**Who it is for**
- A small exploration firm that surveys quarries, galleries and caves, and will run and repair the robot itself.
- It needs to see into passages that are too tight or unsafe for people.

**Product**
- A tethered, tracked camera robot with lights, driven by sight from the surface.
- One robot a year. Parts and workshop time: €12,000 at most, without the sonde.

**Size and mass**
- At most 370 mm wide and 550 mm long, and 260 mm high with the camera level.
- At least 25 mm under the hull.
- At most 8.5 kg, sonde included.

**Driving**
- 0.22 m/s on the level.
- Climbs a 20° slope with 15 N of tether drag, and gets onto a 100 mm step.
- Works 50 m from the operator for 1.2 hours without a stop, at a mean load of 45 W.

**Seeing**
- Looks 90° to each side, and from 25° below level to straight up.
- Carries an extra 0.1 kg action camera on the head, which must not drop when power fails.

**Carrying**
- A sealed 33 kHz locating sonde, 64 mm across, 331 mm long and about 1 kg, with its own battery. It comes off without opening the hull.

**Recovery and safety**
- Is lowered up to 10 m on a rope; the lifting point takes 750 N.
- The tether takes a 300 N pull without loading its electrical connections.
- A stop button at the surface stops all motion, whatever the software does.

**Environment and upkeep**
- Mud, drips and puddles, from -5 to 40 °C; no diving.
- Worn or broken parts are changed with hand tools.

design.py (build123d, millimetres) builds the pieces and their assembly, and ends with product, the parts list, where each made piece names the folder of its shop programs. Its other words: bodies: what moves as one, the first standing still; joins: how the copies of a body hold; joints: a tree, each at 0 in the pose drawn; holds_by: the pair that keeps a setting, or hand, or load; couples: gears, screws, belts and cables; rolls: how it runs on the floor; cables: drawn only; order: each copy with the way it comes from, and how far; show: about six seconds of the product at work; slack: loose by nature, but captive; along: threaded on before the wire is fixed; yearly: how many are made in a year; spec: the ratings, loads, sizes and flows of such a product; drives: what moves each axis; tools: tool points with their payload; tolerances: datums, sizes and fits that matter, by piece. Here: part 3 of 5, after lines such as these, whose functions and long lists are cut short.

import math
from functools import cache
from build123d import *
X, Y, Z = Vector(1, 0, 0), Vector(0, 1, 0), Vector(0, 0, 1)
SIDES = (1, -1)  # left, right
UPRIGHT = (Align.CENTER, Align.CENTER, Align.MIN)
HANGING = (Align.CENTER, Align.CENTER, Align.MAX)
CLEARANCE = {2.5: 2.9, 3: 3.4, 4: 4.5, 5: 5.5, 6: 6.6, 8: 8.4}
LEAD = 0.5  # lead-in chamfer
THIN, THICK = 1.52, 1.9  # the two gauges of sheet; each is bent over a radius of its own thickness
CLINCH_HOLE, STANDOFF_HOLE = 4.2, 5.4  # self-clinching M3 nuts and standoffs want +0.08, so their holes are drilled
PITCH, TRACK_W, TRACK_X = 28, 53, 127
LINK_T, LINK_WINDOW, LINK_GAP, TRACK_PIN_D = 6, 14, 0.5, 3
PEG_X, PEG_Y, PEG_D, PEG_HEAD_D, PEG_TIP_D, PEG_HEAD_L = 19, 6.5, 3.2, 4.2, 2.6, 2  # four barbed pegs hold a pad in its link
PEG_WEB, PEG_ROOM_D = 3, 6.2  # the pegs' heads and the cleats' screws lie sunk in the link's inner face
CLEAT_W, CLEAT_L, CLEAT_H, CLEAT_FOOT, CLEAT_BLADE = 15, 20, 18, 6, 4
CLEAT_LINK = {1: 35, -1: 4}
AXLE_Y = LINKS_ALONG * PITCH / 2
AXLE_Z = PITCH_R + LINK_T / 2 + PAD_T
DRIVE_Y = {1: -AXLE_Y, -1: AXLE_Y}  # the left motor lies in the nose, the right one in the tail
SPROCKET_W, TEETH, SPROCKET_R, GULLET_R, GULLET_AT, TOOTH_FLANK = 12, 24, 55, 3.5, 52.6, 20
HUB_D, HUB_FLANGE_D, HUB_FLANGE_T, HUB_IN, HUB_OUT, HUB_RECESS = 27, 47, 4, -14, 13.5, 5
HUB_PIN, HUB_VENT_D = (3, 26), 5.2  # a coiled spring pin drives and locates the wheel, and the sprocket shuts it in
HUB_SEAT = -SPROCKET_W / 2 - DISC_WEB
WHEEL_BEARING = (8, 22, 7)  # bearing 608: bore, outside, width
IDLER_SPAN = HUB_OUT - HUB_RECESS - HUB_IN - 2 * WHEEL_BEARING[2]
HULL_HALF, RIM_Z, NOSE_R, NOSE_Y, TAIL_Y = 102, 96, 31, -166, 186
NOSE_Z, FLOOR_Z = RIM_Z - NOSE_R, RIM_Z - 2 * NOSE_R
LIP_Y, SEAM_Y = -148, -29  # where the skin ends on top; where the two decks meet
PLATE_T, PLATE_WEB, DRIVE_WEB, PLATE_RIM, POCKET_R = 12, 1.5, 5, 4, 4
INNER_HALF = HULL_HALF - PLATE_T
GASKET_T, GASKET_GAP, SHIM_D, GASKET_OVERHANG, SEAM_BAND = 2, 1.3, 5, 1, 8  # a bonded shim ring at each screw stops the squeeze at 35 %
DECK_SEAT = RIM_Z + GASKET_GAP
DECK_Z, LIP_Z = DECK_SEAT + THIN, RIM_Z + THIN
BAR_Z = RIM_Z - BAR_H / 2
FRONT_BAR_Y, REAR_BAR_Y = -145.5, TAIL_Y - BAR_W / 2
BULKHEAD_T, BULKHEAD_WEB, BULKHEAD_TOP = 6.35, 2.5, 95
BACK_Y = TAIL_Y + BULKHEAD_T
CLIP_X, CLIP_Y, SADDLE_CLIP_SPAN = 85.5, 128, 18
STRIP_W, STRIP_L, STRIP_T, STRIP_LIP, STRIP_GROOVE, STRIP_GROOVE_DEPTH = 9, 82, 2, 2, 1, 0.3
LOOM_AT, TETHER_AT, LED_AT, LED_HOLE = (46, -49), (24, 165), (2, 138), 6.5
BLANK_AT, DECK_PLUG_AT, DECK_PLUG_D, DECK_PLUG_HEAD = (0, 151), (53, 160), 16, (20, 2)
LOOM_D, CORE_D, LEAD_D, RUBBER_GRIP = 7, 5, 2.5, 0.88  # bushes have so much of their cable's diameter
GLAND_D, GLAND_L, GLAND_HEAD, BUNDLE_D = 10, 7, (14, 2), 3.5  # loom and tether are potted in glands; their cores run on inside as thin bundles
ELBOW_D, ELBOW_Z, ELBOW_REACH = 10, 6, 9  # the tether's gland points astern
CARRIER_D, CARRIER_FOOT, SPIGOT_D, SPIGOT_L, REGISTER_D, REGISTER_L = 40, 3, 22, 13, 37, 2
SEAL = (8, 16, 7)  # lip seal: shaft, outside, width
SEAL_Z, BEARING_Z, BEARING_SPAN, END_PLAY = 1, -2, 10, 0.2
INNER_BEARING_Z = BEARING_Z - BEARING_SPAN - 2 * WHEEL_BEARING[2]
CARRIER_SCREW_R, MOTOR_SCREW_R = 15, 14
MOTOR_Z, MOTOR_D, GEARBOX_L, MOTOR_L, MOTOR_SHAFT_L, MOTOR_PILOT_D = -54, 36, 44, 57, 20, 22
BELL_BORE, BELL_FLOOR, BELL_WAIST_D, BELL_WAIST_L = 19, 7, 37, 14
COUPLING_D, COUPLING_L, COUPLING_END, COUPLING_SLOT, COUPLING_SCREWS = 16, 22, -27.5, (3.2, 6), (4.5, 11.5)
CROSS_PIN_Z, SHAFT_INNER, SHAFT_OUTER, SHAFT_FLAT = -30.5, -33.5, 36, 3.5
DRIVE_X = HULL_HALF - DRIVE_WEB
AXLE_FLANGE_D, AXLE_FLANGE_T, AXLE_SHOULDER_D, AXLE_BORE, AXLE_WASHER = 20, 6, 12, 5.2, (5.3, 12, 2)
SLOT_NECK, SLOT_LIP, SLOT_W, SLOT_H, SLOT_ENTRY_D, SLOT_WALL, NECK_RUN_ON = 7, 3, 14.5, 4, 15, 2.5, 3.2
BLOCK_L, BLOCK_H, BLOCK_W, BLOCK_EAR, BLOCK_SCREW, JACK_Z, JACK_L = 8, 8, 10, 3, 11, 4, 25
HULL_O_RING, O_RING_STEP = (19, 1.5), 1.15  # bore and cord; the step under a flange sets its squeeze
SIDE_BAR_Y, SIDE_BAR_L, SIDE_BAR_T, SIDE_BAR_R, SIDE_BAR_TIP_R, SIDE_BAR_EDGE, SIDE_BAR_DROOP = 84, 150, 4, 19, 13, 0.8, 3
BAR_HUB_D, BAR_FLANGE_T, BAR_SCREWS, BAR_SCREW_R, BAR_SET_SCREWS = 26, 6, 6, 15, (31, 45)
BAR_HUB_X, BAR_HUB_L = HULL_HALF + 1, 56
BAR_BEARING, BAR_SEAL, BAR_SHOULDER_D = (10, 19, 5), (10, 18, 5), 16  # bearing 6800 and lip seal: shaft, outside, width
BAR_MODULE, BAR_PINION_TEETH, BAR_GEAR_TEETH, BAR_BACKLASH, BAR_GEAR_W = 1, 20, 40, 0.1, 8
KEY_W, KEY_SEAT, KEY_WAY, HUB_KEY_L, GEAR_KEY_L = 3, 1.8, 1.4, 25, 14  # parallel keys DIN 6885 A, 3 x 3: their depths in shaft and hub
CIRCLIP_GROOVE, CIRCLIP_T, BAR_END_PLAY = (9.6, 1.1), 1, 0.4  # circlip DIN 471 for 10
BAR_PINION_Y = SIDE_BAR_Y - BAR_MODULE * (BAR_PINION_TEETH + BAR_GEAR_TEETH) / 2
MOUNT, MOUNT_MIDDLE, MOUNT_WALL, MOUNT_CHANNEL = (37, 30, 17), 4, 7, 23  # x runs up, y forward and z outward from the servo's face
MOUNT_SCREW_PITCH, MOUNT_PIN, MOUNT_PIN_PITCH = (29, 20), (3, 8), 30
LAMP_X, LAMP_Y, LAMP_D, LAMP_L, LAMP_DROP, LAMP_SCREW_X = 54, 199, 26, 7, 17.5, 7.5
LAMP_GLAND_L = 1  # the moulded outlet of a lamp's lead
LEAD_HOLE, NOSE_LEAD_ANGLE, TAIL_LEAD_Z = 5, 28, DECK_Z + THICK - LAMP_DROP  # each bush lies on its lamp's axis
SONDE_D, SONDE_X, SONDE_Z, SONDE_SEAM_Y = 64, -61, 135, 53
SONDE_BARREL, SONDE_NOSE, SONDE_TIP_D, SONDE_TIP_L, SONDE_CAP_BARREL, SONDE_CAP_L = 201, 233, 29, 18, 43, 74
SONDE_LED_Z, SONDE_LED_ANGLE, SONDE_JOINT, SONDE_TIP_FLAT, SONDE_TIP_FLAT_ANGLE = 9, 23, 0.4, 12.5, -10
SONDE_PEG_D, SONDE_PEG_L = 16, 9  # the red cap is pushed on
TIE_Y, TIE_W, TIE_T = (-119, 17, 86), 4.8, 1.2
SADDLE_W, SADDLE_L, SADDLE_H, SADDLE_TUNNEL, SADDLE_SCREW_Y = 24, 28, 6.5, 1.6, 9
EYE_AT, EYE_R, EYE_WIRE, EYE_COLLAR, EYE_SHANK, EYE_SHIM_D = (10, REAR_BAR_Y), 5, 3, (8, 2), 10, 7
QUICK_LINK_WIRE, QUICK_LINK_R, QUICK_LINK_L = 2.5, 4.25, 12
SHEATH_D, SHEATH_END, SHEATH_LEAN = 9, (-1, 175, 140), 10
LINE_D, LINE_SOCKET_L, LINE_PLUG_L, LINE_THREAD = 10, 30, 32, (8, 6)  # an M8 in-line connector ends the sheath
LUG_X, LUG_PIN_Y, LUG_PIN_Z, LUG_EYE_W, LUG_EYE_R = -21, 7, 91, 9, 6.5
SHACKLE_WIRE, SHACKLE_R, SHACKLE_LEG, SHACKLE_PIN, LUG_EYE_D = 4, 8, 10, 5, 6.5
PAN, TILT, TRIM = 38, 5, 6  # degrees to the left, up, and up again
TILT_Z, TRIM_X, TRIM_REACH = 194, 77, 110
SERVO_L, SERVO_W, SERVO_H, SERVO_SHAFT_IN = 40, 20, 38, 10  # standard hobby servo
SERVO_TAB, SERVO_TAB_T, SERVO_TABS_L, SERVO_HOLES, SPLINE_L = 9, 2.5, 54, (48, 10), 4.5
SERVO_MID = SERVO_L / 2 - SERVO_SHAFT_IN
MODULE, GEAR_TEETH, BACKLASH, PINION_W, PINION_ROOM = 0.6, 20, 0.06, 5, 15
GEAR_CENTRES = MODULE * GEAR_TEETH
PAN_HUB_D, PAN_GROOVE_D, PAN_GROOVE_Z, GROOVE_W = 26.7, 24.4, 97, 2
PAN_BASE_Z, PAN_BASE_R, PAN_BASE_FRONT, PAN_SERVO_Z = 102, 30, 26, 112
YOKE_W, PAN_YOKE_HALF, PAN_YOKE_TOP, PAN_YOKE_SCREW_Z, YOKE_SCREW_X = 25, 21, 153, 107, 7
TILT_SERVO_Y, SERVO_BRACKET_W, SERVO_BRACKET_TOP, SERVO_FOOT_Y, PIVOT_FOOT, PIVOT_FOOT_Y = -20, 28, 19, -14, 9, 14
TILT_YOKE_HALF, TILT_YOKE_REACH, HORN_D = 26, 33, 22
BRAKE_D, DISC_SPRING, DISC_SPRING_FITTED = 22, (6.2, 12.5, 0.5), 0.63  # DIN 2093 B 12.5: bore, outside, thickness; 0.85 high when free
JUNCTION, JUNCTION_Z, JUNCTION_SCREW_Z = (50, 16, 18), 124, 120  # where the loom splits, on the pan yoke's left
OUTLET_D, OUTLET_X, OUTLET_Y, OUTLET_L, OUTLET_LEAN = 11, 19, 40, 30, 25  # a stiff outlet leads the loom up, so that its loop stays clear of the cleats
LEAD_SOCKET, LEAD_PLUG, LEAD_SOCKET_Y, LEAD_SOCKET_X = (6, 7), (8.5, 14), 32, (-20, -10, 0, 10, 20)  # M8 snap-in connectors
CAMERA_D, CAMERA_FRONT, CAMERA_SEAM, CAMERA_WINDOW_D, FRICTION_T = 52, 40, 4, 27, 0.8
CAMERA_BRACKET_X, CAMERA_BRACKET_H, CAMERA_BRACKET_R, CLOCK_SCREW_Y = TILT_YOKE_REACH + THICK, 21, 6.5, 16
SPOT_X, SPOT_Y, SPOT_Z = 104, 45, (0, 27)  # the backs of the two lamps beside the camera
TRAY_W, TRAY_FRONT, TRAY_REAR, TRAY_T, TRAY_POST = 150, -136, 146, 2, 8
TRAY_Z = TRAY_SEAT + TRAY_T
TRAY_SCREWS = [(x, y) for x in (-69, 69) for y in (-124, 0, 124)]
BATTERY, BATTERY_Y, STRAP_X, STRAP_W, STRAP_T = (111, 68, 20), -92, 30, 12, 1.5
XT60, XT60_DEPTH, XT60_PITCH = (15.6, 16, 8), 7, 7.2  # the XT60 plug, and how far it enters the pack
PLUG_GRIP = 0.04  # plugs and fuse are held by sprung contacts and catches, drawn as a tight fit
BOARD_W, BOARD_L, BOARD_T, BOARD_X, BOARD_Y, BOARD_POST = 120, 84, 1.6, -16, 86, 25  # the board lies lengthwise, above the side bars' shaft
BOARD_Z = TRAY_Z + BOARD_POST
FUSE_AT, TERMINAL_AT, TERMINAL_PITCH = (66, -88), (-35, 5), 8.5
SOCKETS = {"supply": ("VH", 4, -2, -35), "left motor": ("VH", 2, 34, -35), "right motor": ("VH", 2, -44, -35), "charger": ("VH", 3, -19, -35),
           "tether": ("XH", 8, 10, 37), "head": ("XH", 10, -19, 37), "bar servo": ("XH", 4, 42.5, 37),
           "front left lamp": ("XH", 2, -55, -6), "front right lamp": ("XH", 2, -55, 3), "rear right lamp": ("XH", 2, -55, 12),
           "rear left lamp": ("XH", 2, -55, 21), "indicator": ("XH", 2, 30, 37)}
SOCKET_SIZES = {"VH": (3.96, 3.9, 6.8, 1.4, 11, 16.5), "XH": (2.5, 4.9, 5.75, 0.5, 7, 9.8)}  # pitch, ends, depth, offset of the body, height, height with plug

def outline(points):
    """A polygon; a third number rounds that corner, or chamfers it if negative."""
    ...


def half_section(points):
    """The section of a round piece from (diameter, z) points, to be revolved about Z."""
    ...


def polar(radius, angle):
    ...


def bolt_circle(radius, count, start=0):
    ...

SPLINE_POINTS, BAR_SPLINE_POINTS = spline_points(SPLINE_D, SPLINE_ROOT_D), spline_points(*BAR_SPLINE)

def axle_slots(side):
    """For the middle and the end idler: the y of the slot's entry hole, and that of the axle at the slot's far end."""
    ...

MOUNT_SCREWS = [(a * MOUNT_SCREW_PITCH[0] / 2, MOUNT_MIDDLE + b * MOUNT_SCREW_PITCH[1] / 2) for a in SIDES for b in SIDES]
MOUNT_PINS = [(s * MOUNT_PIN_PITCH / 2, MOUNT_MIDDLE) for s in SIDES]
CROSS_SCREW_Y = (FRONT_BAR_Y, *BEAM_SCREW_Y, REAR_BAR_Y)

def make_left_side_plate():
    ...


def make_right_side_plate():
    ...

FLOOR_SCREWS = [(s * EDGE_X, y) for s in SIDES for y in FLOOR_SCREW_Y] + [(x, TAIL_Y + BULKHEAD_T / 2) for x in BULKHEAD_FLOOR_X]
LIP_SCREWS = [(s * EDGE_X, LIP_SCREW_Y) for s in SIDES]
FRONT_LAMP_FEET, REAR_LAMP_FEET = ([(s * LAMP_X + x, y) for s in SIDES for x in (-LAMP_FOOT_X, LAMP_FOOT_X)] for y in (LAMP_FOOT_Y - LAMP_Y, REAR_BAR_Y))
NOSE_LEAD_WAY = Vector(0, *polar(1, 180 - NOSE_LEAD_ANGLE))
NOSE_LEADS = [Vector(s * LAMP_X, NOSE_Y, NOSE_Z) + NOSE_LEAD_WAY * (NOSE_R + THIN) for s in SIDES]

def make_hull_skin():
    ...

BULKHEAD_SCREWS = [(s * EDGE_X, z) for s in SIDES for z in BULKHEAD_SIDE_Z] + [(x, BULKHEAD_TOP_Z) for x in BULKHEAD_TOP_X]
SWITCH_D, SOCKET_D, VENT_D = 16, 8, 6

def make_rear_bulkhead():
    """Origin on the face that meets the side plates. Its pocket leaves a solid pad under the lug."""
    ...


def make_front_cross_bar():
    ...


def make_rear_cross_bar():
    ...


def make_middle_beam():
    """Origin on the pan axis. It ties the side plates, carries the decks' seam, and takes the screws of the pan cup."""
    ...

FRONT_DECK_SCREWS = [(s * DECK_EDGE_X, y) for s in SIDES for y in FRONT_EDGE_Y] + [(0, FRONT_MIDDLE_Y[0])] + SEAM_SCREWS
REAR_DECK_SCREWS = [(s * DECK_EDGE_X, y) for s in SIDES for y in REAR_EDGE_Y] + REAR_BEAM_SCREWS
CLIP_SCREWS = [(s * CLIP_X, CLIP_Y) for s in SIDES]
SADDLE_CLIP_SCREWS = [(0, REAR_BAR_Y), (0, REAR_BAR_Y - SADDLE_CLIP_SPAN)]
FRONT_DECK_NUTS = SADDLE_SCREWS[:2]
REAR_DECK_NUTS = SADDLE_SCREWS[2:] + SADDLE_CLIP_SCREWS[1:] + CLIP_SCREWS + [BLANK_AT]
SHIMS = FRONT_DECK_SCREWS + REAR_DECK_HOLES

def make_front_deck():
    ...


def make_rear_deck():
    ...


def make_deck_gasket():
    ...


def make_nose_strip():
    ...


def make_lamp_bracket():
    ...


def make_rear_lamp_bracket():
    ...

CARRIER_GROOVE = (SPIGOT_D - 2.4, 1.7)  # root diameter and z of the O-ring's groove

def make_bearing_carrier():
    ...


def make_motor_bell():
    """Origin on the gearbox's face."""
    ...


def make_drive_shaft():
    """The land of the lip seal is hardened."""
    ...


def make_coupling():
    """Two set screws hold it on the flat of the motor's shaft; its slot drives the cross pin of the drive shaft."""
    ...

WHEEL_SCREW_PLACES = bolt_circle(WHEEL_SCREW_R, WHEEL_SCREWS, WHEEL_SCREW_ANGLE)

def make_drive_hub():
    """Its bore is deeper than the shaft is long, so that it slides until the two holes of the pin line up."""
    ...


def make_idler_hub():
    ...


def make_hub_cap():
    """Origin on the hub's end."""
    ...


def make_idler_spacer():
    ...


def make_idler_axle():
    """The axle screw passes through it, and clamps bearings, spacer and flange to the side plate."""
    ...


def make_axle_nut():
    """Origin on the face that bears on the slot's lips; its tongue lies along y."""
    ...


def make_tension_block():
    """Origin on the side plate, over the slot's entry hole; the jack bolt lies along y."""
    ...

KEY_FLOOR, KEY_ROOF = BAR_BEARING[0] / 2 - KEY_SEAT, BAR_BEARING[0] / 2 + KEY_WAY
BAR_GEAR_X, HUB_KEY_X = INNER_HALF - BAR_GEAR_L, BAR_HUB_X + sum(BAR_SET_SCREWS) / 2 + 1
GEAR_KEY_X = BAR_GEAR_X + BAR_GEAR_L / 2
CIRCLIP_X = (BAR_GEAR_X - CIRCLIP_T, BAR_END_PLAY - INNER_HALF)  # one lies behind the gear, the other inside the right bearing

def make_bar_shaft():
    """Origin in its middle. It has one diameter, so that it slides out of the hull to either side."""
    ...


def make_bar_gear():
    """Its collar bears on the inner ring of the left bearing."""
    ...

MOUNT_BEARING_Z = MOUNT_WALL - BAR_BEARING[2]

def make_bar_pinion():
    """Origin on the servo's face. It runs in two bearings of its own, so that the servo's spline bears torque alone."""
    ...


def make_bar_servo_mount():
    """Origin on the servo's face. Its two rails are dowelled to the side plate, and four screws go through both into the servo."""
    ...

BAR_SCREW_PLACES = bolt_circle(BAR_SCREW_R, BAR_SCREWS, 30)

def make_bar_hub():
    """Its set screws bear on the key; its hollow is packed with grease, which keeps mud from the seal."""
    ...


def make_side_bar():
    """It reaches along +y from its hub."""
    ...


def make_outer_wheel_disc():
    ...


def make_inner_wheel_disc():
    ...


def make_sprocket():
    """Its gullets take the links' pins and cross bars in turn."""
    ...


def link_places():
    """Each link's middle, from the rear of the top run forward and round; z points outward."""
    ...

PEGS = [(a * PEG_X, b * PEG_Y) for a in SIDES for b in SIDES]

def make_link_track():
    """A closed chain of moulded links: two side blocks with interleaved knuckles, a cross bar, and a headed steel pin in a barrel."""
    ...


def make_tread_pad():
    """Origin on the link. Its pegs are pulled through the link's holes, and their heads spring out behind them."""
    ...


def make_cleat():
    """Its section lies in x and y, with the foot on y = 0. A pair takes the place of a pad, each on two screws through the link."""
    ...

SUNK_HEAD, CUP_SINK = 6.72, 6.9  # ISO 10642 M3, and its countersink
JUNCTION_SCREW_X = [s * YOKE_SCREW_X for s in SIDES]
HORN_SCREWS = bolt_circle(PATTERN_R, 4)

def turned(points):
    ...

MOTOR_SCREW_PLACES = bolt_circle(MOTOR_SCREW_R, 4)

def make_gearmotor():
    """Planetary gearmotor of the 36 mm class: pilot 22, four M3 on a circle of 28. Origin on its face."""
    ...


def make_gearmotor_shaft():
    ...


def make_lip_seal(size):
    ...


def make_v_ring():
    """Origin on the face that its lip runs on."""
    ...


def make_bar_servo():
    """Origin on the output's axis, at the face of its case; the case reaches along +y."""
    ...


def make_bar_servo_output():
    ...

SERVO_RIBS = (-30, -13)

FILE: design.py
@cache
def make_servo_heat_sink():
    """The ribbed aluminium middle of the pan servo's case."""
    low, high = SERVO_RIBS
    with BuildPart() as sink:
        with BuildSketch(Plane.XY.offset(low)):
            with Locations((SERVO_MID, 0)):
                RectangleRounded(SERVO_L - 2, SERVO_W - 2, 1.5)
        extrude(amount=high - low)
        for k in range(7):
            with BuildSketch(Plane.XY.offset(low + k * (high - low - 1.4) / 6)):
                with Locations((SERVO_MID, 0)):
                    RectangleRounded(SERVO_L, SERVO_W + 1, 2.5)
            extrude(amount=1.4)
        with Locations((SERVO_MID, 0, low)):
            Box(SERVO_L - 4, SERVO_W - 4, high - low, align=UPRIGHT, mode=Mode.SUBTRACT)
    return sink.part


@cache
def make_servo_output():
    with BuildPart() as output:
        with Locations((0, 0, LEAD)):
            Cylinder(4, 4 + LEAD, align=HANGING)
        extrude(Plane.XY.offset(LEAD) * outline(SPLINE_POINTS), SPLINE_L - LEAD, dir=Z)
        with Locations((0, 0, SPLINE_L)):
            Hole(3 / 2, 7)
    return output.part


HORN_H = TILT_YOKE_HALF + TILT_SERVO_Y


@cache
def make_servo_horn():
    with BuildPart() as horn:
        revolve(half_section([(3.2, LEAD), (9, LEAD), (9, HORN_H - 2.5), (HORN_D, HORN_H - 2.5), (HORN_D, HORN_H, -0.3), (3.2, HORN_H)]), Axis.Z)
        extrude(outline(SPLINE_POINTS), SPLINE_L + 0.2, dir=Z, mode=Mode.SUBTRACT)
        with Locations(*HORN_SCREWS):
            Hole(2.5 / 2)
    return horn.part


@cache
def make_camera():
    """Bullet camera; it looks along z, and its pivots lie on y."""
    r, front = CAMERA_D / 2, CAMERA_FRONT
    with BuildPart() as camera:
        revolve(half_section([(0, CAMERA_SEAM - r - 5), (11, CAMERA_SEAM - r - 5, -0.8), (11, CAMERA_SEAM - r), (11, CAMERA_SEAM - r + 2),
                              (0, CAMERA_SEAM - r + 2)]), Axis.Z)
        revolve(half_section([(0, CAMERA_SEAM - r), (CAMERA_D, CAMERA_SEAM - r, r - 1), (CAMERA_D, CAMERA_SEAM), (CAMERA_D - 1, CAMERA_SEAM + 0.3),
                              (CAMERA_D, CAMERA_SEAM + 0.6), (CAMERA_D, front, 2), (CAMERA_D - 7, front), (CAMERA_D - 9, front - 1.2),
                              (CAMERA_WINDOW_D + 7, front - 1.2), (CAMERA_WINDOW_D + 5, front), (CAMERA_WINDOW_D, front),
                              (CAMERA_WINDOW_D, front - 3), (18, front - 3), (12, front - 9), (0, front - 9)]), Axis.Z)
        Cylinder(5, CAMERA_D, rotation=(90, 0, 0))
        with Locations(*[Plane.XZ.offset(s * r) for s in SIDES]):
            Hole(4 / 2, 7)
    return camera.part


@cache
def make_camera_window():
    return turned([(0, CAMERA_FRONT - 3), (CAMERA_WINDOW_D, CAMERA_FRONT - 3), (CAMERA_WINDOW_D, CAMERA_FRONT - 1), (0, CAMERA_FRONT - 1)])


@cache
def make_lamp():
    with BuildPart() as lamp:
        gland = [(0, -LAMP_GLAND_L), (LEAD_HOLE - 0.3, -LAMP_GLAND_L, -0.4), (LEAD_HOLE - 0.3, 0)]
        revolve(half_section([*gland, (LAMP_D, 0, -LEAD), (LAMP_D, LAMP_L + 1, 1), (LAMP_D - 3, LAMP_L + 1), (LAMP_D - 3, LAMP_L - 1), (0, LAMP_L - 1)]),
                Axis.Z)
        with Locations(*[(s * LAMP_SCREW_X, 0) for s in SIDES]):
            Hole(3 / 2, 5.2)
    return lamp.part


@cache
def make_lamp_lens():
    d, rim = LAMP_D - 3.1, LAMP_L + 1
    return turned([(0, rim - 2), (d, rim - 2), (d, rim), (0.6 * d, rim + 1.2, d), (0, rim + 1.2)])


@cache
def make_sonde_body():
    r, peg, end = SONDE_D / 2, SONDE_PEG_D / 2, SONDE_NOSE + SONDE_PEG_L
    with BuildPart() as body:
        with BuildSketch(Plane.XZ):
            with BuildLine():
                Polyline((SONDE_TIP_D / 2, SONDE_NOSE), (peg, SONDE_NOSE), (peg, end), (0, end), (0, -1.5), (r - 2.5, -1.5), (r - 2.5, 1), (r, 1),
                         (r, SONDE_BARREL - 2 * SONDE_JOINT), (r - SONDE_JOINT, SONDE_BARREL - SONDE_JOINT), (r, SONDE_BARREL))
                TangentArc((r, SONDE_BARREL), (SONDE_TIP_D / 2, SONDE_NOSE), tangent=(-0.1, 1))
            make_face()
        revolve(axis=Axis.Z)
        with Locations(Rot(0, 0, SONDE_LED_ANGLE) * Plane.XZ.offset(-r).shift_origin((0, r, SONDE_LED_Z)).location):
            Hole(2.6, 1.5)
            with Locations((0, 0, -2)):
                Sphere(1.7)
    return body.part


@cache
def make_sonde_cap():
    """The battery cap, with the stud for a push rod."""
    r = SONDE_D / 2
    with BuildPart() as cap:
        with BuildSketch(Plane.XZ):
            with BuildLine():
                Polyline((5, -SONDE_CAP_L), (5, -SONDE_CAP_L - 6), (0, -SONDE_CAP_L - 6), (0, -1.5), (r - 0.6, -1.5), (r, -2.1), (r, -SONDE_CAP_BARREL))
                TangentArc((r, -SONDE_CAP_BARREL), (5, -SONDE_CAP_L), tangent=(0, -1))
            make_face()
        revolve(axis=Axis.Z)
    return cap.part


@cache
def make_sonde_tip():
    bore, floor, end = SONDE_PEG_D - 0.04, SONDE_NOSE + SONDE_PEG_L + LEAD, SONDE_NOSE + SONDE_TIP_L
    with BuildPart() as tip:
        revolve(half_section([(0, floor), (bore, floor), (bore, SONDE_NOSE), (SONDE_TIP_D, SONDE_NOSE), (SONDE_TIP_D, end, SONDE_TIP_D / 2 - 0.5), (0, end)]),
                Axis.Z)
        with Locations(Rot(0, 0, SONDE_TIP_FLAT_ANGLE) * Pos(0, SONDE_TIP_FLAT, SONDE_NOSE)):
            Box(SONDE_TIP_D, SONDE_TIP_D, SONDE_TIP_L, align=(Align.CENTER, Align.MIN, Align.MIN), mode=Mode.SUBTRACT)
    return tip.part


def tie_loop(grown):
    """The line that a tie takes round the sonde and under the bridge of its saddle; origin on the sonde's axis."""
    r, x, y = SONDE_D / 2 + grown, SADDLE_W / 2 + grown, DECK_Z + SADDLE_TUNNEL - SONDE_Z - grown
    leaves = polar(r, math.degrees(math.atan2(y, x) + math.acos(r / math.hypot(x, y))))
    with BuildSketch(mode=Mode.PRIVATE) as loop:
        Circle(r)
        add(outline([(-leaves[0], leaves[1]), (-x, y), (x, y), leaves]))
    return loop.sketch


@cache
def make_cable_tie():
    with BuildPart() as tie:
        with BuildSketch():
            add(tie_loop(TIE_T))
            add(tie_loop(0), mode=Mode.SUBTRACT)
        extrude(amount=TIE_W / 2, both=True)
        with Locations(Rot(0, 0, 175) * Pos(SONDE_D / 2 + 2.8, 0)):
            Box(5, 7, 7)
    return tie.part


@cache
def make_battery():
    with BuildPart() as pack:
        Box(*BATTERY, align=UPRIGHT)
        fillet(pack.edges().filter_by(Axis.X), 4)
        with Locations((0, BATTERY[1] / 2, BATTERY[2] / 2)):
            Box(XT60[0] - PLUG_GRIP, 2 * XT60_DEPTH, XT60[2] - PLUG_GRIP, mode=Mode.SUBTRACT)
    return pack.part


@cache
def make_battery_plug():
    with BuildPart() as plug:
        Box(*XT60, align=(Align.CENTER, Align.MIN, Align.CENTER))
        chamfer(plug.edges().filter_by(Axis.Y).group_by(Axis.X)[0], 2.5)
    return plug.part


@cache
def make_battery_strap():
    """Origin on the tray, under the pack's middle."""
    with BuildPart() as strap:
        with BuildSketch(Plane.YZ):
            for grown, mode in ((STRAP_T, Mode.ADD), (0, Mode.SUBTRACT)):
                half, top, bottom = BATTERY[1] / 2 + grown, BATTERY[2] + grown, -TRAY_T - grown
                add(outline([(-half, bottom, 1 + grown), (half, bottom, 1 + grown), (half, top, 4 + grown), (-half, top, 4 + grown)]), mode=mode)
        extrude(amount=STRAP_W / 2, both=True)
    return strap.part


def footed_block(length, width, height):
    with BuildPart() as block:
        with BuildSketch():
            RectangleRounded(44, width, 3)
            with Locations((-18, 0), (18, 0)):
                Circle(CLEARANCE[3] / 2, mode=Mode.SUBTRACT)
        extrude(amount=3)
        Box(length, width, height, align=UPRIGHT)
    return block.part


@cache
def make_fuse_holder():
    with BuildPart() as holder:
        add(footed_block(26, 13, 15))
        with Locations((0, 0, 15)):
            Box(14.5, 1, 6.5, align=HANGING, mode=Mode.SUBTRACT)
    return holder.part


@cache
def make_fuse():
    """ATO blade fuse."""
    with BuildPart() as fuse:
        Box(19.1, 5.1, 12.3, align=UPRIGHT)
        Box(14.5, 1 + PLUG_GRIP, 6.4, align=HANGING)
    return fuse.part


@cache
def make_terminal_block():
    with BuildPart() as block:
        add(footed_block(27, 16, 14))
        with Locations((0, 0, 14)):
            with GridLocations(TERMINAL_PITCH, 0, 3, 1):
                Box(7, 16, 5, align=HANGING, mode=Mode.SUBTRACT)
        with Locations((0, 0, 9)):
            with GridLocations(TERMINAL_PITCH, 8, 3, 2):
                Cylinder(2.7, 2, align=UPRIGHT)
    return block.part


def socket_body(series, ways):
    pitch, ends, depth, offset, height, mated = SOCKET_SIZES[series]
    return pitch * (ways - 1) + ends, depth, offset, height, mated


@cache
def make_socket(series, ways):
    length, depth, offset, height, _ = socket_body(series, ways)
    with BuildPart() as socket:
        with Locations((0, -offset)):
            Box(length, depth, height, align=UPRIGHT)
        with Locations((0, -offset, 2)):
            Box(length - 1.6, depth - 1.6, height, align=UPRIGHT, mode=Mode.SUBTRACT)
        with Locations((0, depth / 2 - offset, 3)):
            Box(1.6, 2, height, align=UPRIGHT, mode=Mode.SUBTRACT)
    return socket.part


@cache
def make_plug(series, ways):
    length, depth, offset, _, mated = socket_body(series, ways)
    with BuildPart() as plug:
        with Locations((0, -offset, 2)):
            Box(length - 1.6 + PLUG_GRIP, depth - 1.6 + PLUG_GRIP, mated - 2, align=UPRIGHT)
        with Locations((0, depth / 2 - offset - 0.5, 3)):
            Box(1.4, 1, mated - 3, align=UPRIGHT)
    return plug.part


OUTLET = Pos(OUTLET_X, OUTLET_Y, JUNCTION_Z) * Rot(-OUTLET_LEAN, 0, 0)


@cache
def make_head_junction():
    """Origin on the pan axis; it is moulded on the end of the loom."""
    top = JUNCTION_Z + JUNCTION[2] / 2
    with BuildPart() as housing:
        with Locations((0, PAN_YOKE_HALF, JUNCTION_Z)):
            Box(*JUNCTION, align=(Align.CENTER, Align.MIN, Align.CENTER))
        fillet(housing.edges().filter_by(Axis.Z), 3)
        with Locations(OUTLET):
            add(turned([(0, -OUTLET_D / 2), (OUTLET_D, -OUTLET_D / 2, 3), (OUTLET_D, OUTLET_L / 2), (LOOM_D + 1.5, OUTLET_L), (0, OUTLET_L)]))
        with Locations(*[Plane.XZ.shift_origin((x, 0, JUNCTION_SCREW_Z)) for x in JUNCTION_SCREW_X]):
            Hole(CLEARANCE[3] / 2)
        with Locations(*[(x, LEAD_SOCKET_Y, top) for x in LEAD_SOCKET_X]):
            Hole(LEAD_SOCKET[0] / 2, LEAD_SOCKET[1])
    return housing.part


@cache
def make_lead_plug():
    """Origin on the junction's top."""
    (nose, depth), (d, height) = LEAD_SOCKET, LEAD_PLUG
    return turned([(0, LEAD - depth), (nose + PLUG_GRIP, LEAD - depth, -LEAD), (nose + PLUG_GRIP, 0), (d, 0), (d, height / 2, 1), (nose, height), (0, height)])


@cache
def make_main_switch():
    """A sealed latching push switch for a 16 mm hole; origin on the panel's face."""
    return turned([(0, -22), (13, -22), (13, -14), (SWITCH_D, -14), (SWITCH_D, 0), (18, 0), (18, 2, -0.8), (12.5, 2), (12.5, 1.5), (12, 1.5), (12, 3.5, 1),
                   (0, 3.5)])


@cache
def make_charging_socket():
    return turned([(0, -13), (6.5, -13), (6.5, -8), (SOCKET_D, -8), (SOCKET_D, 0), (10, 0), (10, 2), (5.7, 2), (5.7, -7), (2, -7), (2, 0), (0, 0)])


@cache
def make_socket_cap():
    """Origin on the panel's face."""
    return turned([(0, 1), (2.4, 1), (2.4, -3), (6.1, -3, -0.4), (6.1, 2), (11, 2), (11, 4.5, 1), (0, 4.5)])


@cache
def make_vent_plug():
    with BuildPart() as plug:
        add(hexagon(10, 4, 0))
        Cylinder(VENT_D / 2, 6, align=HANGING)
    return plug.part


def gland(nose_d, height):
    """A potted cable gland; origin on the deck's upper face."""
    head, thickness = GLAND_HEAD
    return turned([(0, -GLAND_L), (GLAND_D, -GLAND_L, -LEAD), (GLAND_D, 0), (head, 0), (head, thickness, 1), (nose_d, thickness), (nose_d, height, 1), (0, height)])


LOOM_GLAND_H = 4


@cache
def make_loom_gland():
    return gland(LOOM_D + 2.5, LOOM_GLAND_H)


@cache
def make_tether_gland():
    with BuildPart() as elbow:
        add(gland(ELBOW_D, ELBOW_Z + ELBOW_D / 2))
        with Locations((0, ELBOW_REACH / 2, ELBOW_Z)):
            Cylinder(CORE_D / 2 + 1.2, ELBOW_REACH, rotation=(90, 0, 0))
    return elbow.part


@cache
def make_deck_plug():
    """Origin on the deck's upper face."""
    head, thickness = DECK_PLUG_HEAD
    with BuildPart() as plug:
        revolve(half_section([*shank(DECK_PLUG_D, GLAND_L), (head, 0), (head, thickness, -0.8), (0, thickness)]), Axis.Z)
        with Locations((0, 0, thickness)):
            Box(10, 1.6, 1.2, align=HANGING, mode=Mode.SUBTRACT)
    return plug.part


@cache
def make_line_socket():
    """Origin where the robot's white lead enters it."""
    d, depth = LINE_THREAD
    return turned([(0, 0), (SHEATH_D, 0, 1), (LINE_D, 10), (LINE_D, LINE_SOCKET_L, -LEAD), (d, LINE_SOCKET_L), (d, LINE_SOCKET_L - depth - 1),
                   (0, LINE_SOCKET_L - depth - 1)])


@cache
def make_line_plug():
    """Origin on its shoulder."""
    d, depth = LINE_THREAD
    return turned([*shank(d, depth), (LINE_D, 0, -LEAD), (LINE_D, LINE_PLUG_L - 10), (SHEATH_D, LINE_PLUG_L), (0, LINE_PLUG_L)])


@cache
def make_quick_link():
    """It stands in x and z; origin in the middle of its lower bow."""
    with BuildPart() as link:
        with BuildLine(Plane.XZ) as path:
            Line((QUICK_LINK_R, 0), (QUICK_LINK_R, QUICK_LINK_L))
            CenterArc((0, QUICK_LINK_L), QUICK_LINK_R, 0, 180)
            Line((-QUICK_LINK_R, QUICK_LINK_L), (-QUICK_LINK_R, 0))
            CenterArc((0, 0), QUICK_LINK_R, 180, 180)
        with BuildSketch():
            with Locations((QUICK_LINK_R, 0)):
                Circle(QUICK_LINK_WIRE / 2)
        sweep(path=path.line)
        with Locations((QUICK_LINK_R, 0, QUICK_LINK_L / 4)):
            add(hexagon(4, QUICK_LINK_L / 2, 0))
    return link.part


@cache
def make_lead_bush():
    """A rubber push-in bush for a lamp's lead."""
    bore = round(RUBBER_GRIP * LEAD_D, 1)
    return turned([(bore, -4), (LEAD_HOLE + 0.4, -4, -0.6), (LEAD_HOLE + 0.4, 0), (7, 0), (7, 1, 0.5), (bore, 1)])


@cache
def make_led_holder():
    """A rubber bush that seals the LED into the deck."""
    return turned([(5, -4), (LED_HOLE + 0.3, -4, -0.5), (LED_HOLE + 0.3, 0), (8, 0), (8, 1, -LEAD), (5, 1)])


@cache
def make_led():
    with BuildPart() as led:
        revolve(half_section([(0, 0), (5.8, 0), (5.8, 1), (5, 1), (5, 8.6, 2.4), (0, 8.6)]), Axis.Z)
        Box(3, 0.5, 4, align=HANGING)
    return led.part


CLIP_T, CLIP_REACH, CORD_D, CLIP_BORE = 0.8, 9, 6, 5.5  # a clip squeezes its cord


@cache
def make_p_clip():
    """Origin under its screw; the loop lies toward +y, and the cable runs along x."""
    with BuildPart() as clip:
        with BuildSketch(Plane.YZ):
            add(outline([(-4.5, 0), (CLIP_REACH, 0), (CLIP_REACH, 2 * CLIP_T), (-4.5, 2 * CLIP_T)]))
            with Locations((CLIP_REACH, CORD_D / 2 + CLIP_T)):
                Circle(CORD_D / 2 + CLIP_T)
                Circle(CLIP_BORE / 2, mode=Mode.SUBTRACT)
        extrude(amount=5, both=True)
        fillet(clip.edges().filter_by(Axis.Z).group_by(Axis.Y)[0], 4)
        Hole(CLEARANCE[3] / 2)
    return clip.part


@cache
def make_saddle_clip():
    r, foot = CORD_D / 2, SADDLE_CLIP_SPAN / 2 + 4
    with BuildPart() as clip:
        extrude(Plane.YZ * outline([(-foot, 0), (-r, 0), (-r, CORD_D, r - 0.1), (r, CORD_D, r - 0.1), (r, 0), (foot, 0), (foot, 2 * CLIP_T),
                                    (r + CLIP_T, 2 * CLIP_T), (r + CLIP_T, CORD_D + CLIP_T, r + 0.7), (-r - CLIP_T, CORD_D + CLIP_T, r + 0.7),
                                    (-r - CLIP_T, 2 * CLIP_T), (-foot, 2 * CLIP_T)]), 5, both=True)
        with Locations(*[(0, s * SADDLE_CLIP_SPAN / 2) for s in SIDES]):
            Hole(CLEARANCE[3] / 2)
    return clip.part


EYE_CENTRE = EYE_COLLAR[1] + EYE_R


@cache
def make_tether_eye():
    """Origin under its collar; the ring lies in x and z."""
    with BuildPart() as eye:
        revolve(half_section([*shank(4, EYE_SHANK), (EYE_COLLAR[0], 0), (*EYE_COLLAR, -LEAD), (0, EYE_COLLAR[1])]), Axis.Z)
        with Locations((0, 0, EYE_CENTRE)):
            Torus(EYE_R, EYE_WIRE / 2, rotation=(90, 0, 0))
    return eye.part


SHACKLE_GAP = LUG_EYE_W / 2 + 0.8


@cache
def make_shackle_bow():
    """Its pin lies on x."""
    with BuildPart() as bow:
        with BuildLine(Plane.XZ) as path:
            Line((SHACKLE_R, 0), (SHACKLE_R, SHACKLE_LEG))
            ThreePointArc((SHACKLE_R, SHACKLE_LEG), (0, SHACKLE_LEG + SHACKLE_R), (-SHACKLE_R, SHACKLE_LEG))
            Line((-SHACKLE_R, SHACKLE_LEG), (-SHACKLE_R, 0))
        with BuildSketch():
            with Locations((SHACKLE_R, 0)):
                Circle(SHACKLE_WIRE / 2)
        sweep(path=path.line)
        with Locations(*[(s * SHACKLE_R, 0) for s in SIDES]):
            Cylinder(5, 2 * (SHACKLE_R - SHACKLE_GAP), rotation=(0, 90, 0))
        with Locations(Plane.YZ):
            Hole(SHACKLE_PIN / 2 + 0.1)
    return bow.part


SHACKLE_HALF = 2 * SHACKLE_R - SHACKLE_GAP
SHACKLE_PIN_L = 2 * SHACKLE_HALF + 7.6


@cache
def make_shackle_pin():
    return turned([(0, -SHACKLE_PIN_L), (SHACKLE_PIN, -SHACKLE_PIN_L, -LEAD), (SHACKLE_PIN, 0), (8, 0), (8, 3.5, 1.2), (0, 3.5)])


# ---------------------------------------------------------------- standard parts

BUTTON = {2.5: (4.7, 1.4, 1.5), 3: (5.7, 1.65, 2), 4: (7.6, 2.2, 2.5), 5: (9.5, 2.75, 3), 6: (10.5, 3.3, 4)}  # head, height, key
PAN_HEAD = {3: (5.6, 2.4), 4: (8, 3.1)}
CAP_HEAD = {3: (5.5, 2.5), 4: (7, 3), 5: (8.5, 4)}  # head, key
BLIND_NUT_THREAD, STANDOFF_THREAD = 5.5, 4
LOCKNUT = {3: (5.5, 2.4, 4), 5: (8, 4.7, 6.2), 6: (10, 5.2, 7)}  # across flats, hexagon's height, height


def shank(d, length):
    return [(0, -length), (d, -length, -0.12 * d), (d, 0)]


def key_socket(key, z):
    with BuildSketch(Plane.XY.offset(z), mode=Mode.PRIVATE) as socket:
        RegularPolygon(key / 2, 6, major_radius=False)
    return socket.sketch


@cache
def make_button_screw(d, length):
    head, height, key = BUTTON[d]
    with BuildPart() as screw:
        revolve(half_section([*shank(d, length), (head, 0), (head, 0.15 * height), (0.85 * head, 0.55 * height), (0.45 * head, height), (0, height)]), Axis.Z)
        extrude(key_socket(key, height), -0.6 * height, mode=Mode.SUBTRACT)
    return screw.part


@cache
def make_pan_screw(d, length):
    head, height = PAN_HEAD[d]
    with BuildPart() as screw:
        revolve(half_section([*shank(d, length), (head, 0), (head, height, 0.55 * height), (0, height)]), Axis.Z)
        with Locations(Pos(0, 0, height), Pos(0, 0, height) * Rot(0, 0, 90)):
            Box(0.5 * head, 0.14 * head, 0.6 * height, align=HANGING, mode=Mode.SUBTRACT)
    return screw.part


@cache
def make_cap_screw(d, length):
    head, key = CAP_HEAD[d]
    with BuildPart() as screw:
        revolve(half_section([*shank(d, length), (head, 0), (head, d, -0.25), (0, d)]), Axis.Z)
        extrude(key_socket(key, d), -0.55 * d, mode=Mode.SUBTRACT)
    return screw.part


@cache
def make_countersunk_screw(length):
    """M3; origin on top of its head."""
    with BuildPart() as screw:
        revolve(half_section([*shank(3, length)[:2], (3, (3 - SUNK_HEAD) / 2), (SUNK_HEAD, 0), (0, 0)]), Axis.Z)
        extrude(key_socket(2, 0), -1.1, mode=Mode.SUBTRACT)
    return screw.part


@cache
def make_set_screw(d, length):
    with BuildPart() as screw:
        revolve(half_section([*shank(d, length), (0, 0)]), Axis.Z)
        extrude(key_socket(d / 2, 0), -0.39 * length, mode=Mode.SUBTRACT)
    return screw.part


@cache
def hexagon(flats, height, bore):
    with BuildPart() as nut:
        extrude(key_socket(flats, 0), height)
        if bore:
            Hole(bore / 2)
    return nut.part


@cache
def make_locknut(d):
    flats, hexagon_h, height = LOCKNUT[d]
    with BuildPart() as nut:
        add(hexagon(flats, hexagon_h, 0))
        revolve(half_section([(0, hexagon_h), (0.94 * flats, hexagon_h), (0.8 * flats, height), (0, height)]), Axis.Z)
        Hole(d / 2)
    return nut.part


@cache
def make_ring(bore, outside, thickness):
    return turned([(bore, 0), (outside, 0), (outside, thickness), (bore, thickness)])


@cache
def make_clinch_nut():
    return turned([(3, -0.9), (CLINCH_HOLE, -0.9), (CLINCH_HOLE, 0), (6.3, 0), (6.3, 1.5), (3, 1.5)])


@cache
def make_blind_nut():
    """A self-clinching nut with a closed end."""
    return turned([(3, -0.9), (CLINCH_HOLE, -0.9), (CLINCH_HOLE, 0), (6.35, 0), (6.35, 2.1), (3.9, 2.1), (3.9, 8.5, -0.4), (0, 8.5),
                   (0, BLIND_NUT_THREAD), (3, BLIND_NUT_THREAD)])


@cache
def make_blind_standoff():
    """Origin on the sheet's outer face, where its closed end lies flush."""
    floor = TRAY_POST - STANDOFF_THREAD
    return turned([(0, 0), (STANDOFF_HOLE, 0), (STANDOFF_HOLE, TRAY_POST), (3, TRAY_POST), (3, floor), (0, floor)])


@cache
def make_dowel(d, length):
    return turned([(0, 0), (d, 0, -0.3), (d, length, -0.3), (0, length)])


@cache
def make_spring_pin(d, length):
    """Drawn as it sits, a little over its hole; it is 0.25 over when free."""
    return turned([(d / 2, 0), (d + 0.08, 0, -0.4), (d + 0.08, length, -0.4), (d / 2, length)])


@cache
def make_key(length):
    """It lies along z, on x = 0."""
    with BuildPart() as key:
        with BuildSketch(Plane.YZ):
            SlotOverall(length, KEY_W, rotation=90)
        extrude(amount=KEY_W)
    return key.part


@cache
def make_circlip():
    with BuildPart() as clip:
        with BuildSketch():
            with Locations((-0.3, 0)):
                Circle(CIRCLIP_GROOVE[0] / 2 + 1.5)
            with Locations((6.5, -2.2), (6.5, 2.2)):
                Circle(1.6)
                Circle(0.75, mode=Mode.SUBTRACT)
            Circle(CIRCLIP_GROOVE[0] / 2, mode=Mode.SUBTRACT)
            Rectangle(CIRCLIP_GROOVE[0], 1.4, align=(Align.MIN, Align.CENTER), mode=Mode.SUBTRACT)
        extrude(amount=CIRCLIP_T)
    return clip.part


@cache
def make_disc_spring():
    """Drawn as fitted; its inner edge stands on z = 0."""
    bore, outside, thickness = DISC_SPRING
    return turned([(bore, 0), (bore + 1, 0), (outside, DISC_SPRING_FITTED - thickness), (outside, DISC_SPRING_FITTED), (outside - 1, DISC_SPRING_FITTED),
                   (bore, thickness)])


@cache
def make_o_ring(bore, cord):
    with BuildPart() as ring:
        Torus((bore + cord) / 2, cord / 2)
    return ring.part


@cache
def make_bearing_ring(size, outer):
    bore, outside, width = size
    split = bore + 0.32 * (outside - bore)
    return make_ring(split + 0.5, outside, width) if outer else make_ring(bore, split, width)


# ---------------------------------------------------------------- places

def facing(at, z, x=None):
    return Plane(origin=at, x_dir=x, z_dir=z).location


def outward(side, x, y, z=AXLE_Z):
    """A place on one side of the hull: its z points outward, its x up."""
    return facing((side * x, y, z), side * X, Z)


def up(z):
    return Pos(0, 0, z)


OVER = Rot(180, 0, 0)
WHEELS = [(s, y) for s in SIDES for y in (-AXLE_Y, 0, AXLE_Y)]
DRIVEN = [(s, DRIVE_Y[s]) for s in SIDES]
IDLERS = [w for w in WHEELS if w not in DRIVEN]
WHEEL_AT = [outward(s, TRACK_X, y) for s, y in WHEELS]
IDLER_AT = [outward(s, TRACK_X, y) for s, y in IDLERS]
AXLE_AT = [outward(s, HULL_HALF, y) for s, y in IDLERS]
DRIVE_AT = [outward(s, DRIVE_X, y) for s, y in DRIVEN]
DRIVE_HUB_AT = [outward(s, TRACK_X, y) for s, y in DRIVEN]
BEARING_AT = [p * up(z) for p in DRIVE_AT for z in (BEARING_Z - WHEEL_BEARING[2], INNER_BEARING_Z)] \
    + [p * up(z) for p in IDLER_AT for z in (HUB_IN, HUB_IN + WHEEL_BEARING[2] + IDLER_SPAN)]
BLOCK_AT = [outward(s, HULL_HALF, axle_slots(s)[1][0]) for s in SIDES]  # y points to the middle wheel
JACK_Y = JACK_L + AXLE_FLANGE_D / 2 - AXLE_Y + axle_slots(1)[1][0]
BAR_AT = [outward(s, BAR_HUB_X, SIDE_BAR_Y) * Rot(0, 0, s * SIDE_BAR_DROOP) for s in SIDES]
BAR_SHAFT_AT = BAR_AT[0] * up(-BAR_HUB_X)
BAR_SERVO_AT = outward(1, INNER_HALF - MOUNT[2], BAR_PINION_Y)
BAR_RATIO = BAR_GEAR_TEETH / BAR_PINION_TEETH
BAR_PINION_AT = BAR_SERVO_AT * Rot(0, 0, 180 / BAR_PINION_TEETH - BAR_RATIO * SIDE_BAR_DROOP)
BAR_BEARING_AT = [outward(s, INNER_HALF, SIDE_BAR_Y) for s in SIDES] + [BAR_SERVO_AT * up(z) for z in (MOUNT[2], MOUNT_BEARING_Z)]
TRACK_AT = [Pos(s * TRACK_X, 0, AXLE_Z) for s in SIDES]
PAD_AT = [p * link * up(LINK_T / 2) for p, s in zip(TRACK_AT, SIDES) for k, link in enumerate(link_places()) if k != CLEAT_LINK[s]]
CLEAT_AT = [p * link_places()[CLEAT_LINK[s]] * up(LINK_T / 2) for p, s in zip(TRACK_AT, SIDES)]
LAMP_BRACKET_AT = [Pos(s * LAMP_X, -LAMP_Y, LIP_Z) for s in SIDES] + [Pos(s * LAMP_X, LAMP_Y, DECK_Z) * Rot(0, 0, 180) for s in SIDES]
LAMP_AT = [p * facing((0, -THICK, THICK - LAMP_DROP), -Y, X) for p in LAMP_BRACKET_AT]
QUICK_LINK_AT = Pos(*EYE_AT, DECK_Z + EYE_CENTRE + EYE_R - EYE_WIRE / 2 + QUICK_LINK_R - QUICK_LINK_WIRE / 2 - 0.2)
LINE_AT = Pos(SHEATH_END) * Rot(0, SHEATH_LEAN, 0)
SONDE_AT = facing((SONDE_X, SONDE_SEAM_Y, SONDE_Z), -Y, X)
SHACKLE_AT = Vector(LUG_X, BACK_Y + LUG_PIN_Y, LUG_PIN_Z - (LUG_EYE_D - SHACKLE_PIN) / 2)
BOARD_AT = Pos(BOARD_X, BOARD_Y, BOARD_Z) * Rot(0, 0, -90)
SOCKET_PLACES = {name: BOARD_AT * Pos(x, y, BOARD_T) for name, (_, _, x, y) in SOCKETS.items()}
KINDS = {"Supply": ("VH", 4), "Power": ("VH", 2), "Charger": ("VH", 3), "Tether": ("XH", 8), "Head": ("XH", 10), "Servo": ("XH", 4), "Lamp": ("XH", 2)}
SOCKETS_OF = {kind: [name for name, row in SOCKETS.items() if row[:2] == size] for kind, size in KINDS.items()}

WEB_Y = BACK_Y - BULKHEAD_WEB
FUSE_PLACE = Pos(*FUSE_AT, TRAY_Z) * Rot(0, 0, 90)
BATTERY_PLUG_AT = Vector(0, BATTERY_Y + BATTERY[1] / 2 - XT60_DEPTH, TRAY_Z + BATTERY[2] / 2)

HEAD = Rot(0, 0, PAN - 90)
NOD = HEAD * up(TILT_Z) * Rot(0, -TILT, 0)
CAMERA = NOD * Pos(TRIM_X, 0, 0) * Rot(0, -TRIM, 0)
CAMERA_AT = CAMERA * facing((0, 0, 0), X, -Z)
PAN_SERVO_AT = HEAD * Pos(-GEAR_CENTRES, 0, PAN_SERVO_Z) * OVER
PINION_AT = PAN_SERVO_AT * Rot(0, 0, 180 / GEAR_TEETH - (PAN - 90))
TILT_SERVO_AT = HEAD * facing((0, TILT_SERVO_Y, TILT_Z), -Y, -Z)
HORN_AT = NOD * facing((0, TILT_SERVO_Y, 0), -Y, X)
SPOT_AT = [NOD * facing((SPOT_X, SPOT_Y, z), X, -Z) for z in SPOT_Z]
CAMERA_WEB = CAMERA_BRACKET_X + THICK
JUNCTION_TOP = JUNCTION_Z + JUNCTION[2] / 2

if __name__ == "__main__":
    assembly = Compound(children=[
        Pos() * make_hull_skin(),  # Hull skin-1
        Pos(HULL_HALF, 0, 0) * make_left_side_plate(),  # Left side plate-1
        Pos(-HULL_HALF, 0, 0) * make_right_side_plate(),  # Right side plate-1
        Pos(0, TAIL_Y, 0) * make_rear_bulkhead(),  # Rear bulkhead-1
        Pos(0, FRONT_BAR_Y, BAR_Z) * make_front_cross_bar(),  # Front cross bar-1
        Pos(0, REAR_BAR_Y, BAR_Z) * make_rear_cross_bar(),  # Rear cross bar-1
        Pos() * make_middle_beam(),  # Middle beam-1
        up(RIM_Z - (GASKET_T - GASKET_GAP) / 2) * make_deck_gasket(),  # Deck gasket-1
        *[Pos(x, y, RIM_Z) * make_ring(3.2, SHIM_D, GASKET_GAP) for x, y in SHIMS],  # Deck shim
        Pos(*EYE_AT, RIM_Z) * make_ring(4.3, EYE_SHIM_D, GASKET_GAP),  # Eye shim-1
        up(DECK_SEAT) * make_front_deck(),  # Front deck-1
        up(DECK_SEAT) * make_rear_deck(),  # Rear deck-1
        Pos(0, LIP_Y - STRIP_W / 2, LIP_Z) * make_nose_strip(),  # Nose strip-1
        *[Pos(x, y, FLOOR_Z - THIN) * OVER * make_button_screw(3, 6) for x, y in FLOOR_SCREWS],  # Floor screw
        *[outward(s, HULL_HALF, y, BAR_Z) * make_button_screw(4, 18) for s in SIDES for y in CROSS_SCREW_Y],  # Frame screw
        *[facing((x, BACK_Y, z), Y) * make_button_screw(3, 12) for x, z in BULKHEAD_SCREWS],  # Bulkhead screw
        *[Pos(x, y, LIP_Z) * make_pan_screw(3, 8) for x, y in LIP_SCREWS],  # Deck screw
        *[Pos(x, y, DECK_Z) * make_pan_screw(3, 8) for x, y in FRONT_DECK_SCREWS + REAR_DECK_SCREWS],  # Deck screw
        Pos(*BLANK_AT, DECK_Z) * make_pan_screw(3, 6),  # Blanking screw-1
        *[Pos(x, y, RIM_Z) * OVER * make_blind_nut() for x, y in FRONT_LAMP_FEET],  # Clinch nut
        *[Pos(x, y, DECK_SEAT) * OVER * make_blind_nut() for x, y in FRONT_DECK_NUTS + REAR_DECK_NUTS],  # Clinch nut
        *[Pos(x, y, FLOOR_Z - THIN) * make_blind_standoff() for x, y in TRAY_SCREWS],  # Floor standoff

        *[p * make_bearing_carrier() for p in DRIVE_AT],  # Bearing carrier
        *[p * up(CARRIER_GROOVE[1] + GROOVE_W / 2) * make_o_ring(*HULL_O_RING) for p in DRIVE_AT],  # Carrier O-ring
        *[p * up(SEAL_Z + SEAL[2]) * OVER * make_lip_seal(SEAL) for p in DRIVE_AT],  # Lip seal
        *[p * up(SPIGOT_L) * make_v_ring() for p in DRIVE_AT],  # V-ring
        *[p * make_drive_shaft() for p in DRIVE_AT],  # Drive shaft
        *[p * facing((0, -7, CROSS_PIN_Z), Y) * make_dowel(3, 14) for p in DRIVE_AT],  # Cross pin
        *[p * up(COUPLING_END - COUPLING_L) * make_coupling() for p in DRIVE_AT],  # Coupling
        *[p * facing((SHAFT_FLAT + 4, 0, COUPLING_END - COUPLING_L + z), X) * make_set_screw(4, 4) for p in DRIVE_AT for z in COUPLING_SCREWS],  # Coupling set screw
        *[p * up(MOTOR_Z) * make_motor_bell() for p in DRIVE_AT],  # Motor bell
        *[p * up(MOTOR_Z) * make_gearmotor() for p in DRIVE_AT],  # Gearmotor
        *[p * up(MOTOR_Z) * make_gearmotor_shaft() for p in DRIVE_AT],  # Gearmotor shaft
        *[p * Pos(x, y, MOTOR_Z + BELL_FLOOR) * make_cap_screw(3, 12) for p in DRIVE_AT for x, y in MOTOR_SCREW_PLACES],  # Motor screw
        *[p * Pos(x, y, DRIVE_WEB) * make_button_screw(4, 40) for p in DRIVE_AT for x, y in bolt_circle(CARRIER_SCREW_R, 4, 45)],  # Carrier screw
        *[p * make_bearing_ring(WHEEL_BEARING, False) for p in BEARING_AT],  # Wheel bearing inner ring
        *[p * make_bearing_ring(WHEEL_BEARING, True) for p in BEARING_AT],  # Wheel bearing outer ring
        *[p * make_drive_hub() for p in DRIVE_HUB_AT],  # Drive hub
        *[p * facing((0, -HUB_PIN[1] / 2, 0), Y) * make_spring_pin(*HUB_PIN) for p in DRIVE_HUB_AT],  # Hub pin

        *[p * make_idler_axle() for p in AXLE_AT],  # Idler axle
        *[p * up(-SLOT_LIP) * make_axle_nut() for p in AXLE_AT],  # Axle nut
        *[p * make_tension_block() for p in BLOCK_AT],  # Tension block
        *[p * Pos(s * BLOCK_SCREW, 0, BLOCK_EAR) * make_button_screw(3, 8) for p in BLOCK_AT for s in SIDES],  # Block screw
        *[p * facing((0, JACK_Y, JACK_Z), Y) * make_cap_screw(4, JACK_L) for p in BLOCK_AT],  # Jack bolt
        *[p * make_idler_hub() for p in IDLER_AT],  # Idler hub
        *[p * up(HUB_IN + WHEEL_BEARING[2]) * make_idler_spacer() for p in IDLER_AT],  # Idler spacer
        *[p * up(HUB_OUT - HUB_RECESS) * make_ring(*AXLE_WASHER) for p in IDLER_AT],  # Axle washer
        *[p * up(HUB_OUT - HUB_RECESS + AXLE_WASHER[2]) * make_cap_screw(5, 40) for p in IDLER_AT],  # Axle screw
        *[p * up(-SPROCKET_W / 2) * OVER * make_inner_wheel_disc() for p in WHEEL_AT],  # Inner wheel disc
        *[p * make_sprocket() for p in WHEEL_AT],  # Sprocket
        *[p * up(SPROCKET_W / 2) * make_outer_wheel_disc() for p in WHEEL_AT],  # Outer wheel disc
        *[p * Pos(x, y, -HUB_SEAT) * make_button_screw(3, 20) for p in WHEEL_AT for x, y in WHEEL_SCREW_PLACES],  # Wheel screw
        *[p * up(HUB_OUT) * make_hub_cap() for p in WHEEL_AT],  # Hub cap
        *[p * make_link_track() for p in TRACK_AT],  # Link track
        *[p * make_tread_pad() for p in PAD_AT],  # Tread pad
        *[p * facing((s * PEG_X - CLEAT_W / 2, 0, 0), X, Y) * make_cleat() for p in CLEAT_AT for s in SIDES],  # Cleat
        *[p * Pos(x, y, -PEG_WEB) * OVER * make_button_screw(3, 8) for p in CLEAT_AT for x, y in PEGS],  # Cleat screw

        BAR_SERVO_AT * make_bar_servo_mount(),  # Bar servo mount-1
        *[BAR_SERVO_AT * Pos(x, y, MOUNT[2] - MOUNT_PIN[1] / 2) * make_dowel(*MOUNT_PIN) for x, y in MOUNT_PINS],  # Mount pin
        *[BAR_SERVO_AT * Pos(x, y, MOUNT[2] + PLATE_T) * make_button_screw(3, 35) for x, y in MOUNT_SCREWS],  # Mount screw
        BAR_SERVO_AT * make_bar_servo(),  # Bar servo-1
        BAR_PINION_AT * make_bar_servo_output(),  # Bar servo output-1
        BAR_PINION_AT * make_bar_pinion(),  # Bar pinion-1
        *[p * make_bearing_ring(BAR_BEARING, False) for p in BAR_BEARING_AT],  # Bar bearing inner ring
        *[p * make_bearing_ring(BAR_BEARING, True) for p in BAR_BEARING_AT],  # Bar bearing outer ring
        *[outward(s, HULL_HALF, SIDE_BAR_Y) * OVER * make_lip_seal(BAR_SEAL) for s in SIDES],  # Bar seal
        BAR_SHAFT_AT * make_bar_shaft(),  # Bar shaft-1
        BAR_SHAFT_AT * up(BAR_GEAR_X) * make_bar_gear(),  # Bar gear-1
        BAR_SHAFT_AT * Pos(KEY_FLOOR, 0, GEAR_KEY_X) * make_key(GEAR_KEY_L),  # Gear key-1
        *[BAR_SHAFT_AT * up(z) * make_circlip() for z in CIRCLIP_X],  # Bar circlip
        *[BAR_SHAFT_AT * Pos(KEY_FLOOR, 0, s * HUB_KEY_X) * make_key(HUB_KEY_L) for s in SIDES],  # Hub key
        *[p * make_bar_hub() for p in BAR_AT],  # Bar hub
        *[p * facing((KEY_FLOOR + KEY_W + 6, 0, z), X) * make_set_screw(5, 6) for p in BAR_AT for z in BAR_SET_SCREWS],  # Hub set screw
        *[p * up(BAR_HUB_L) * Rot(0, 0, 90 - 90 * s) * make_side_bar() for p, s in zip(BAR_AT, SIDES)],  # Side bar
        *[p * Pos(x, y, BAR_HUB_L + SIDE_BAR_T) * make_button_screw(3, 10) for p in BAR_AT for x, y in BAR_SCREW_PLACES],  # Bar screw

        *[p * make_lamp_bracket() for p in LAMP_BRACKET_AT[:2]],  # Lamp bracket
        *[p * make_rear_lamp_bracket() for p in LAMP_BRACKET_AT[2:]],  # Rear lamp bracket
        *[p * make_lamp() for p in LAMP_AT],  # Hull lamp
        *[p * make_lamp_lens() for p in LAMP_AT],  # Hull lamp lens
        *[p * Pos(s * LAMP_SCREW_X, 0, -THICK) * OVER * make_button_screw(3, 6) for p in LAMP_AT for s in SIDES],  # Lamp screw
        *[Pos(x, y, LIP_Z + THICK) * make_button_screw(3, 6) for x, y in FRONT_LAMP_FEET],  # Bracket screw
        *[Pos(x, y, DECK_Z + THICK) * make_button_screw(3, 10) for x, y in REAR_LAMP_FEET],  # Rear bracket screw
        *[facing(p, NOSE_LEAD_WAY) * make_lead_bush() for p in NOSE_LEADS],  # Lead bush
        *[facing((s * LAMP_X, BACK_Y, TAIL_LEAD_Z), Y) * make_lead_bush() for s in SIDES],  # Lead bush
        Pos(*LOOM_AT, DECK_Z) * make_loom_gland(),  # Loom gland-1
        Pos(*TETHER_AT, DECK_Z) * make_tether_gland(),  # Tether gland-1
        *[Pos(x, y, DECK_SEAT) * OVER * hexagon(13, 3, GLAND_D) for x, y in (LOOM_AT, TETHER_AT)],  # Gland nut
        Pos(*DECK_PLUG_AT, DECK_Z) * make_deck_plug(),  # Deck plug-1
        Pos(*DECK_PLUG_AT, DECK_SEAT) * OVER * hexagon(19, 3, DECK_PLUG_D),  # Deck plug nut-1
        Pos(*LED_AT, DECK_Z) * make_led_holder(),  # LED holder-1
        Pos(*LED_AT, DECK_Z - 5) * make_led(),  # Indicator LED-1
        *[Pos(x, y, DECK_Z) * make_p_clip() for x, y in CLIP_SCREWS],  # Cable clip
        Pos(0, REAR_BAR_Y - SADDLE_CLIP_SPAN / 2, DECK_Z) * make_saddle_clip(),  # Saddle clip-1
        *[Pos(x, y, DECK_Z + 2 * CLIP_T) * make_pan_screw(3, 8) for x, y in CLIP_SCREWS + SADDLE_CLIP_SCREWS],  # Clip screw
        Pos(*EYE_AT, DECK_Z) * Rot(0, 0, 90) * make_tether_eye(),  # Tether eye-1
        QUICK_LINK_AT * make_quick_link(),  # Quick link-1
        LINE_AT * make_line_socket(),  # Line socket-1
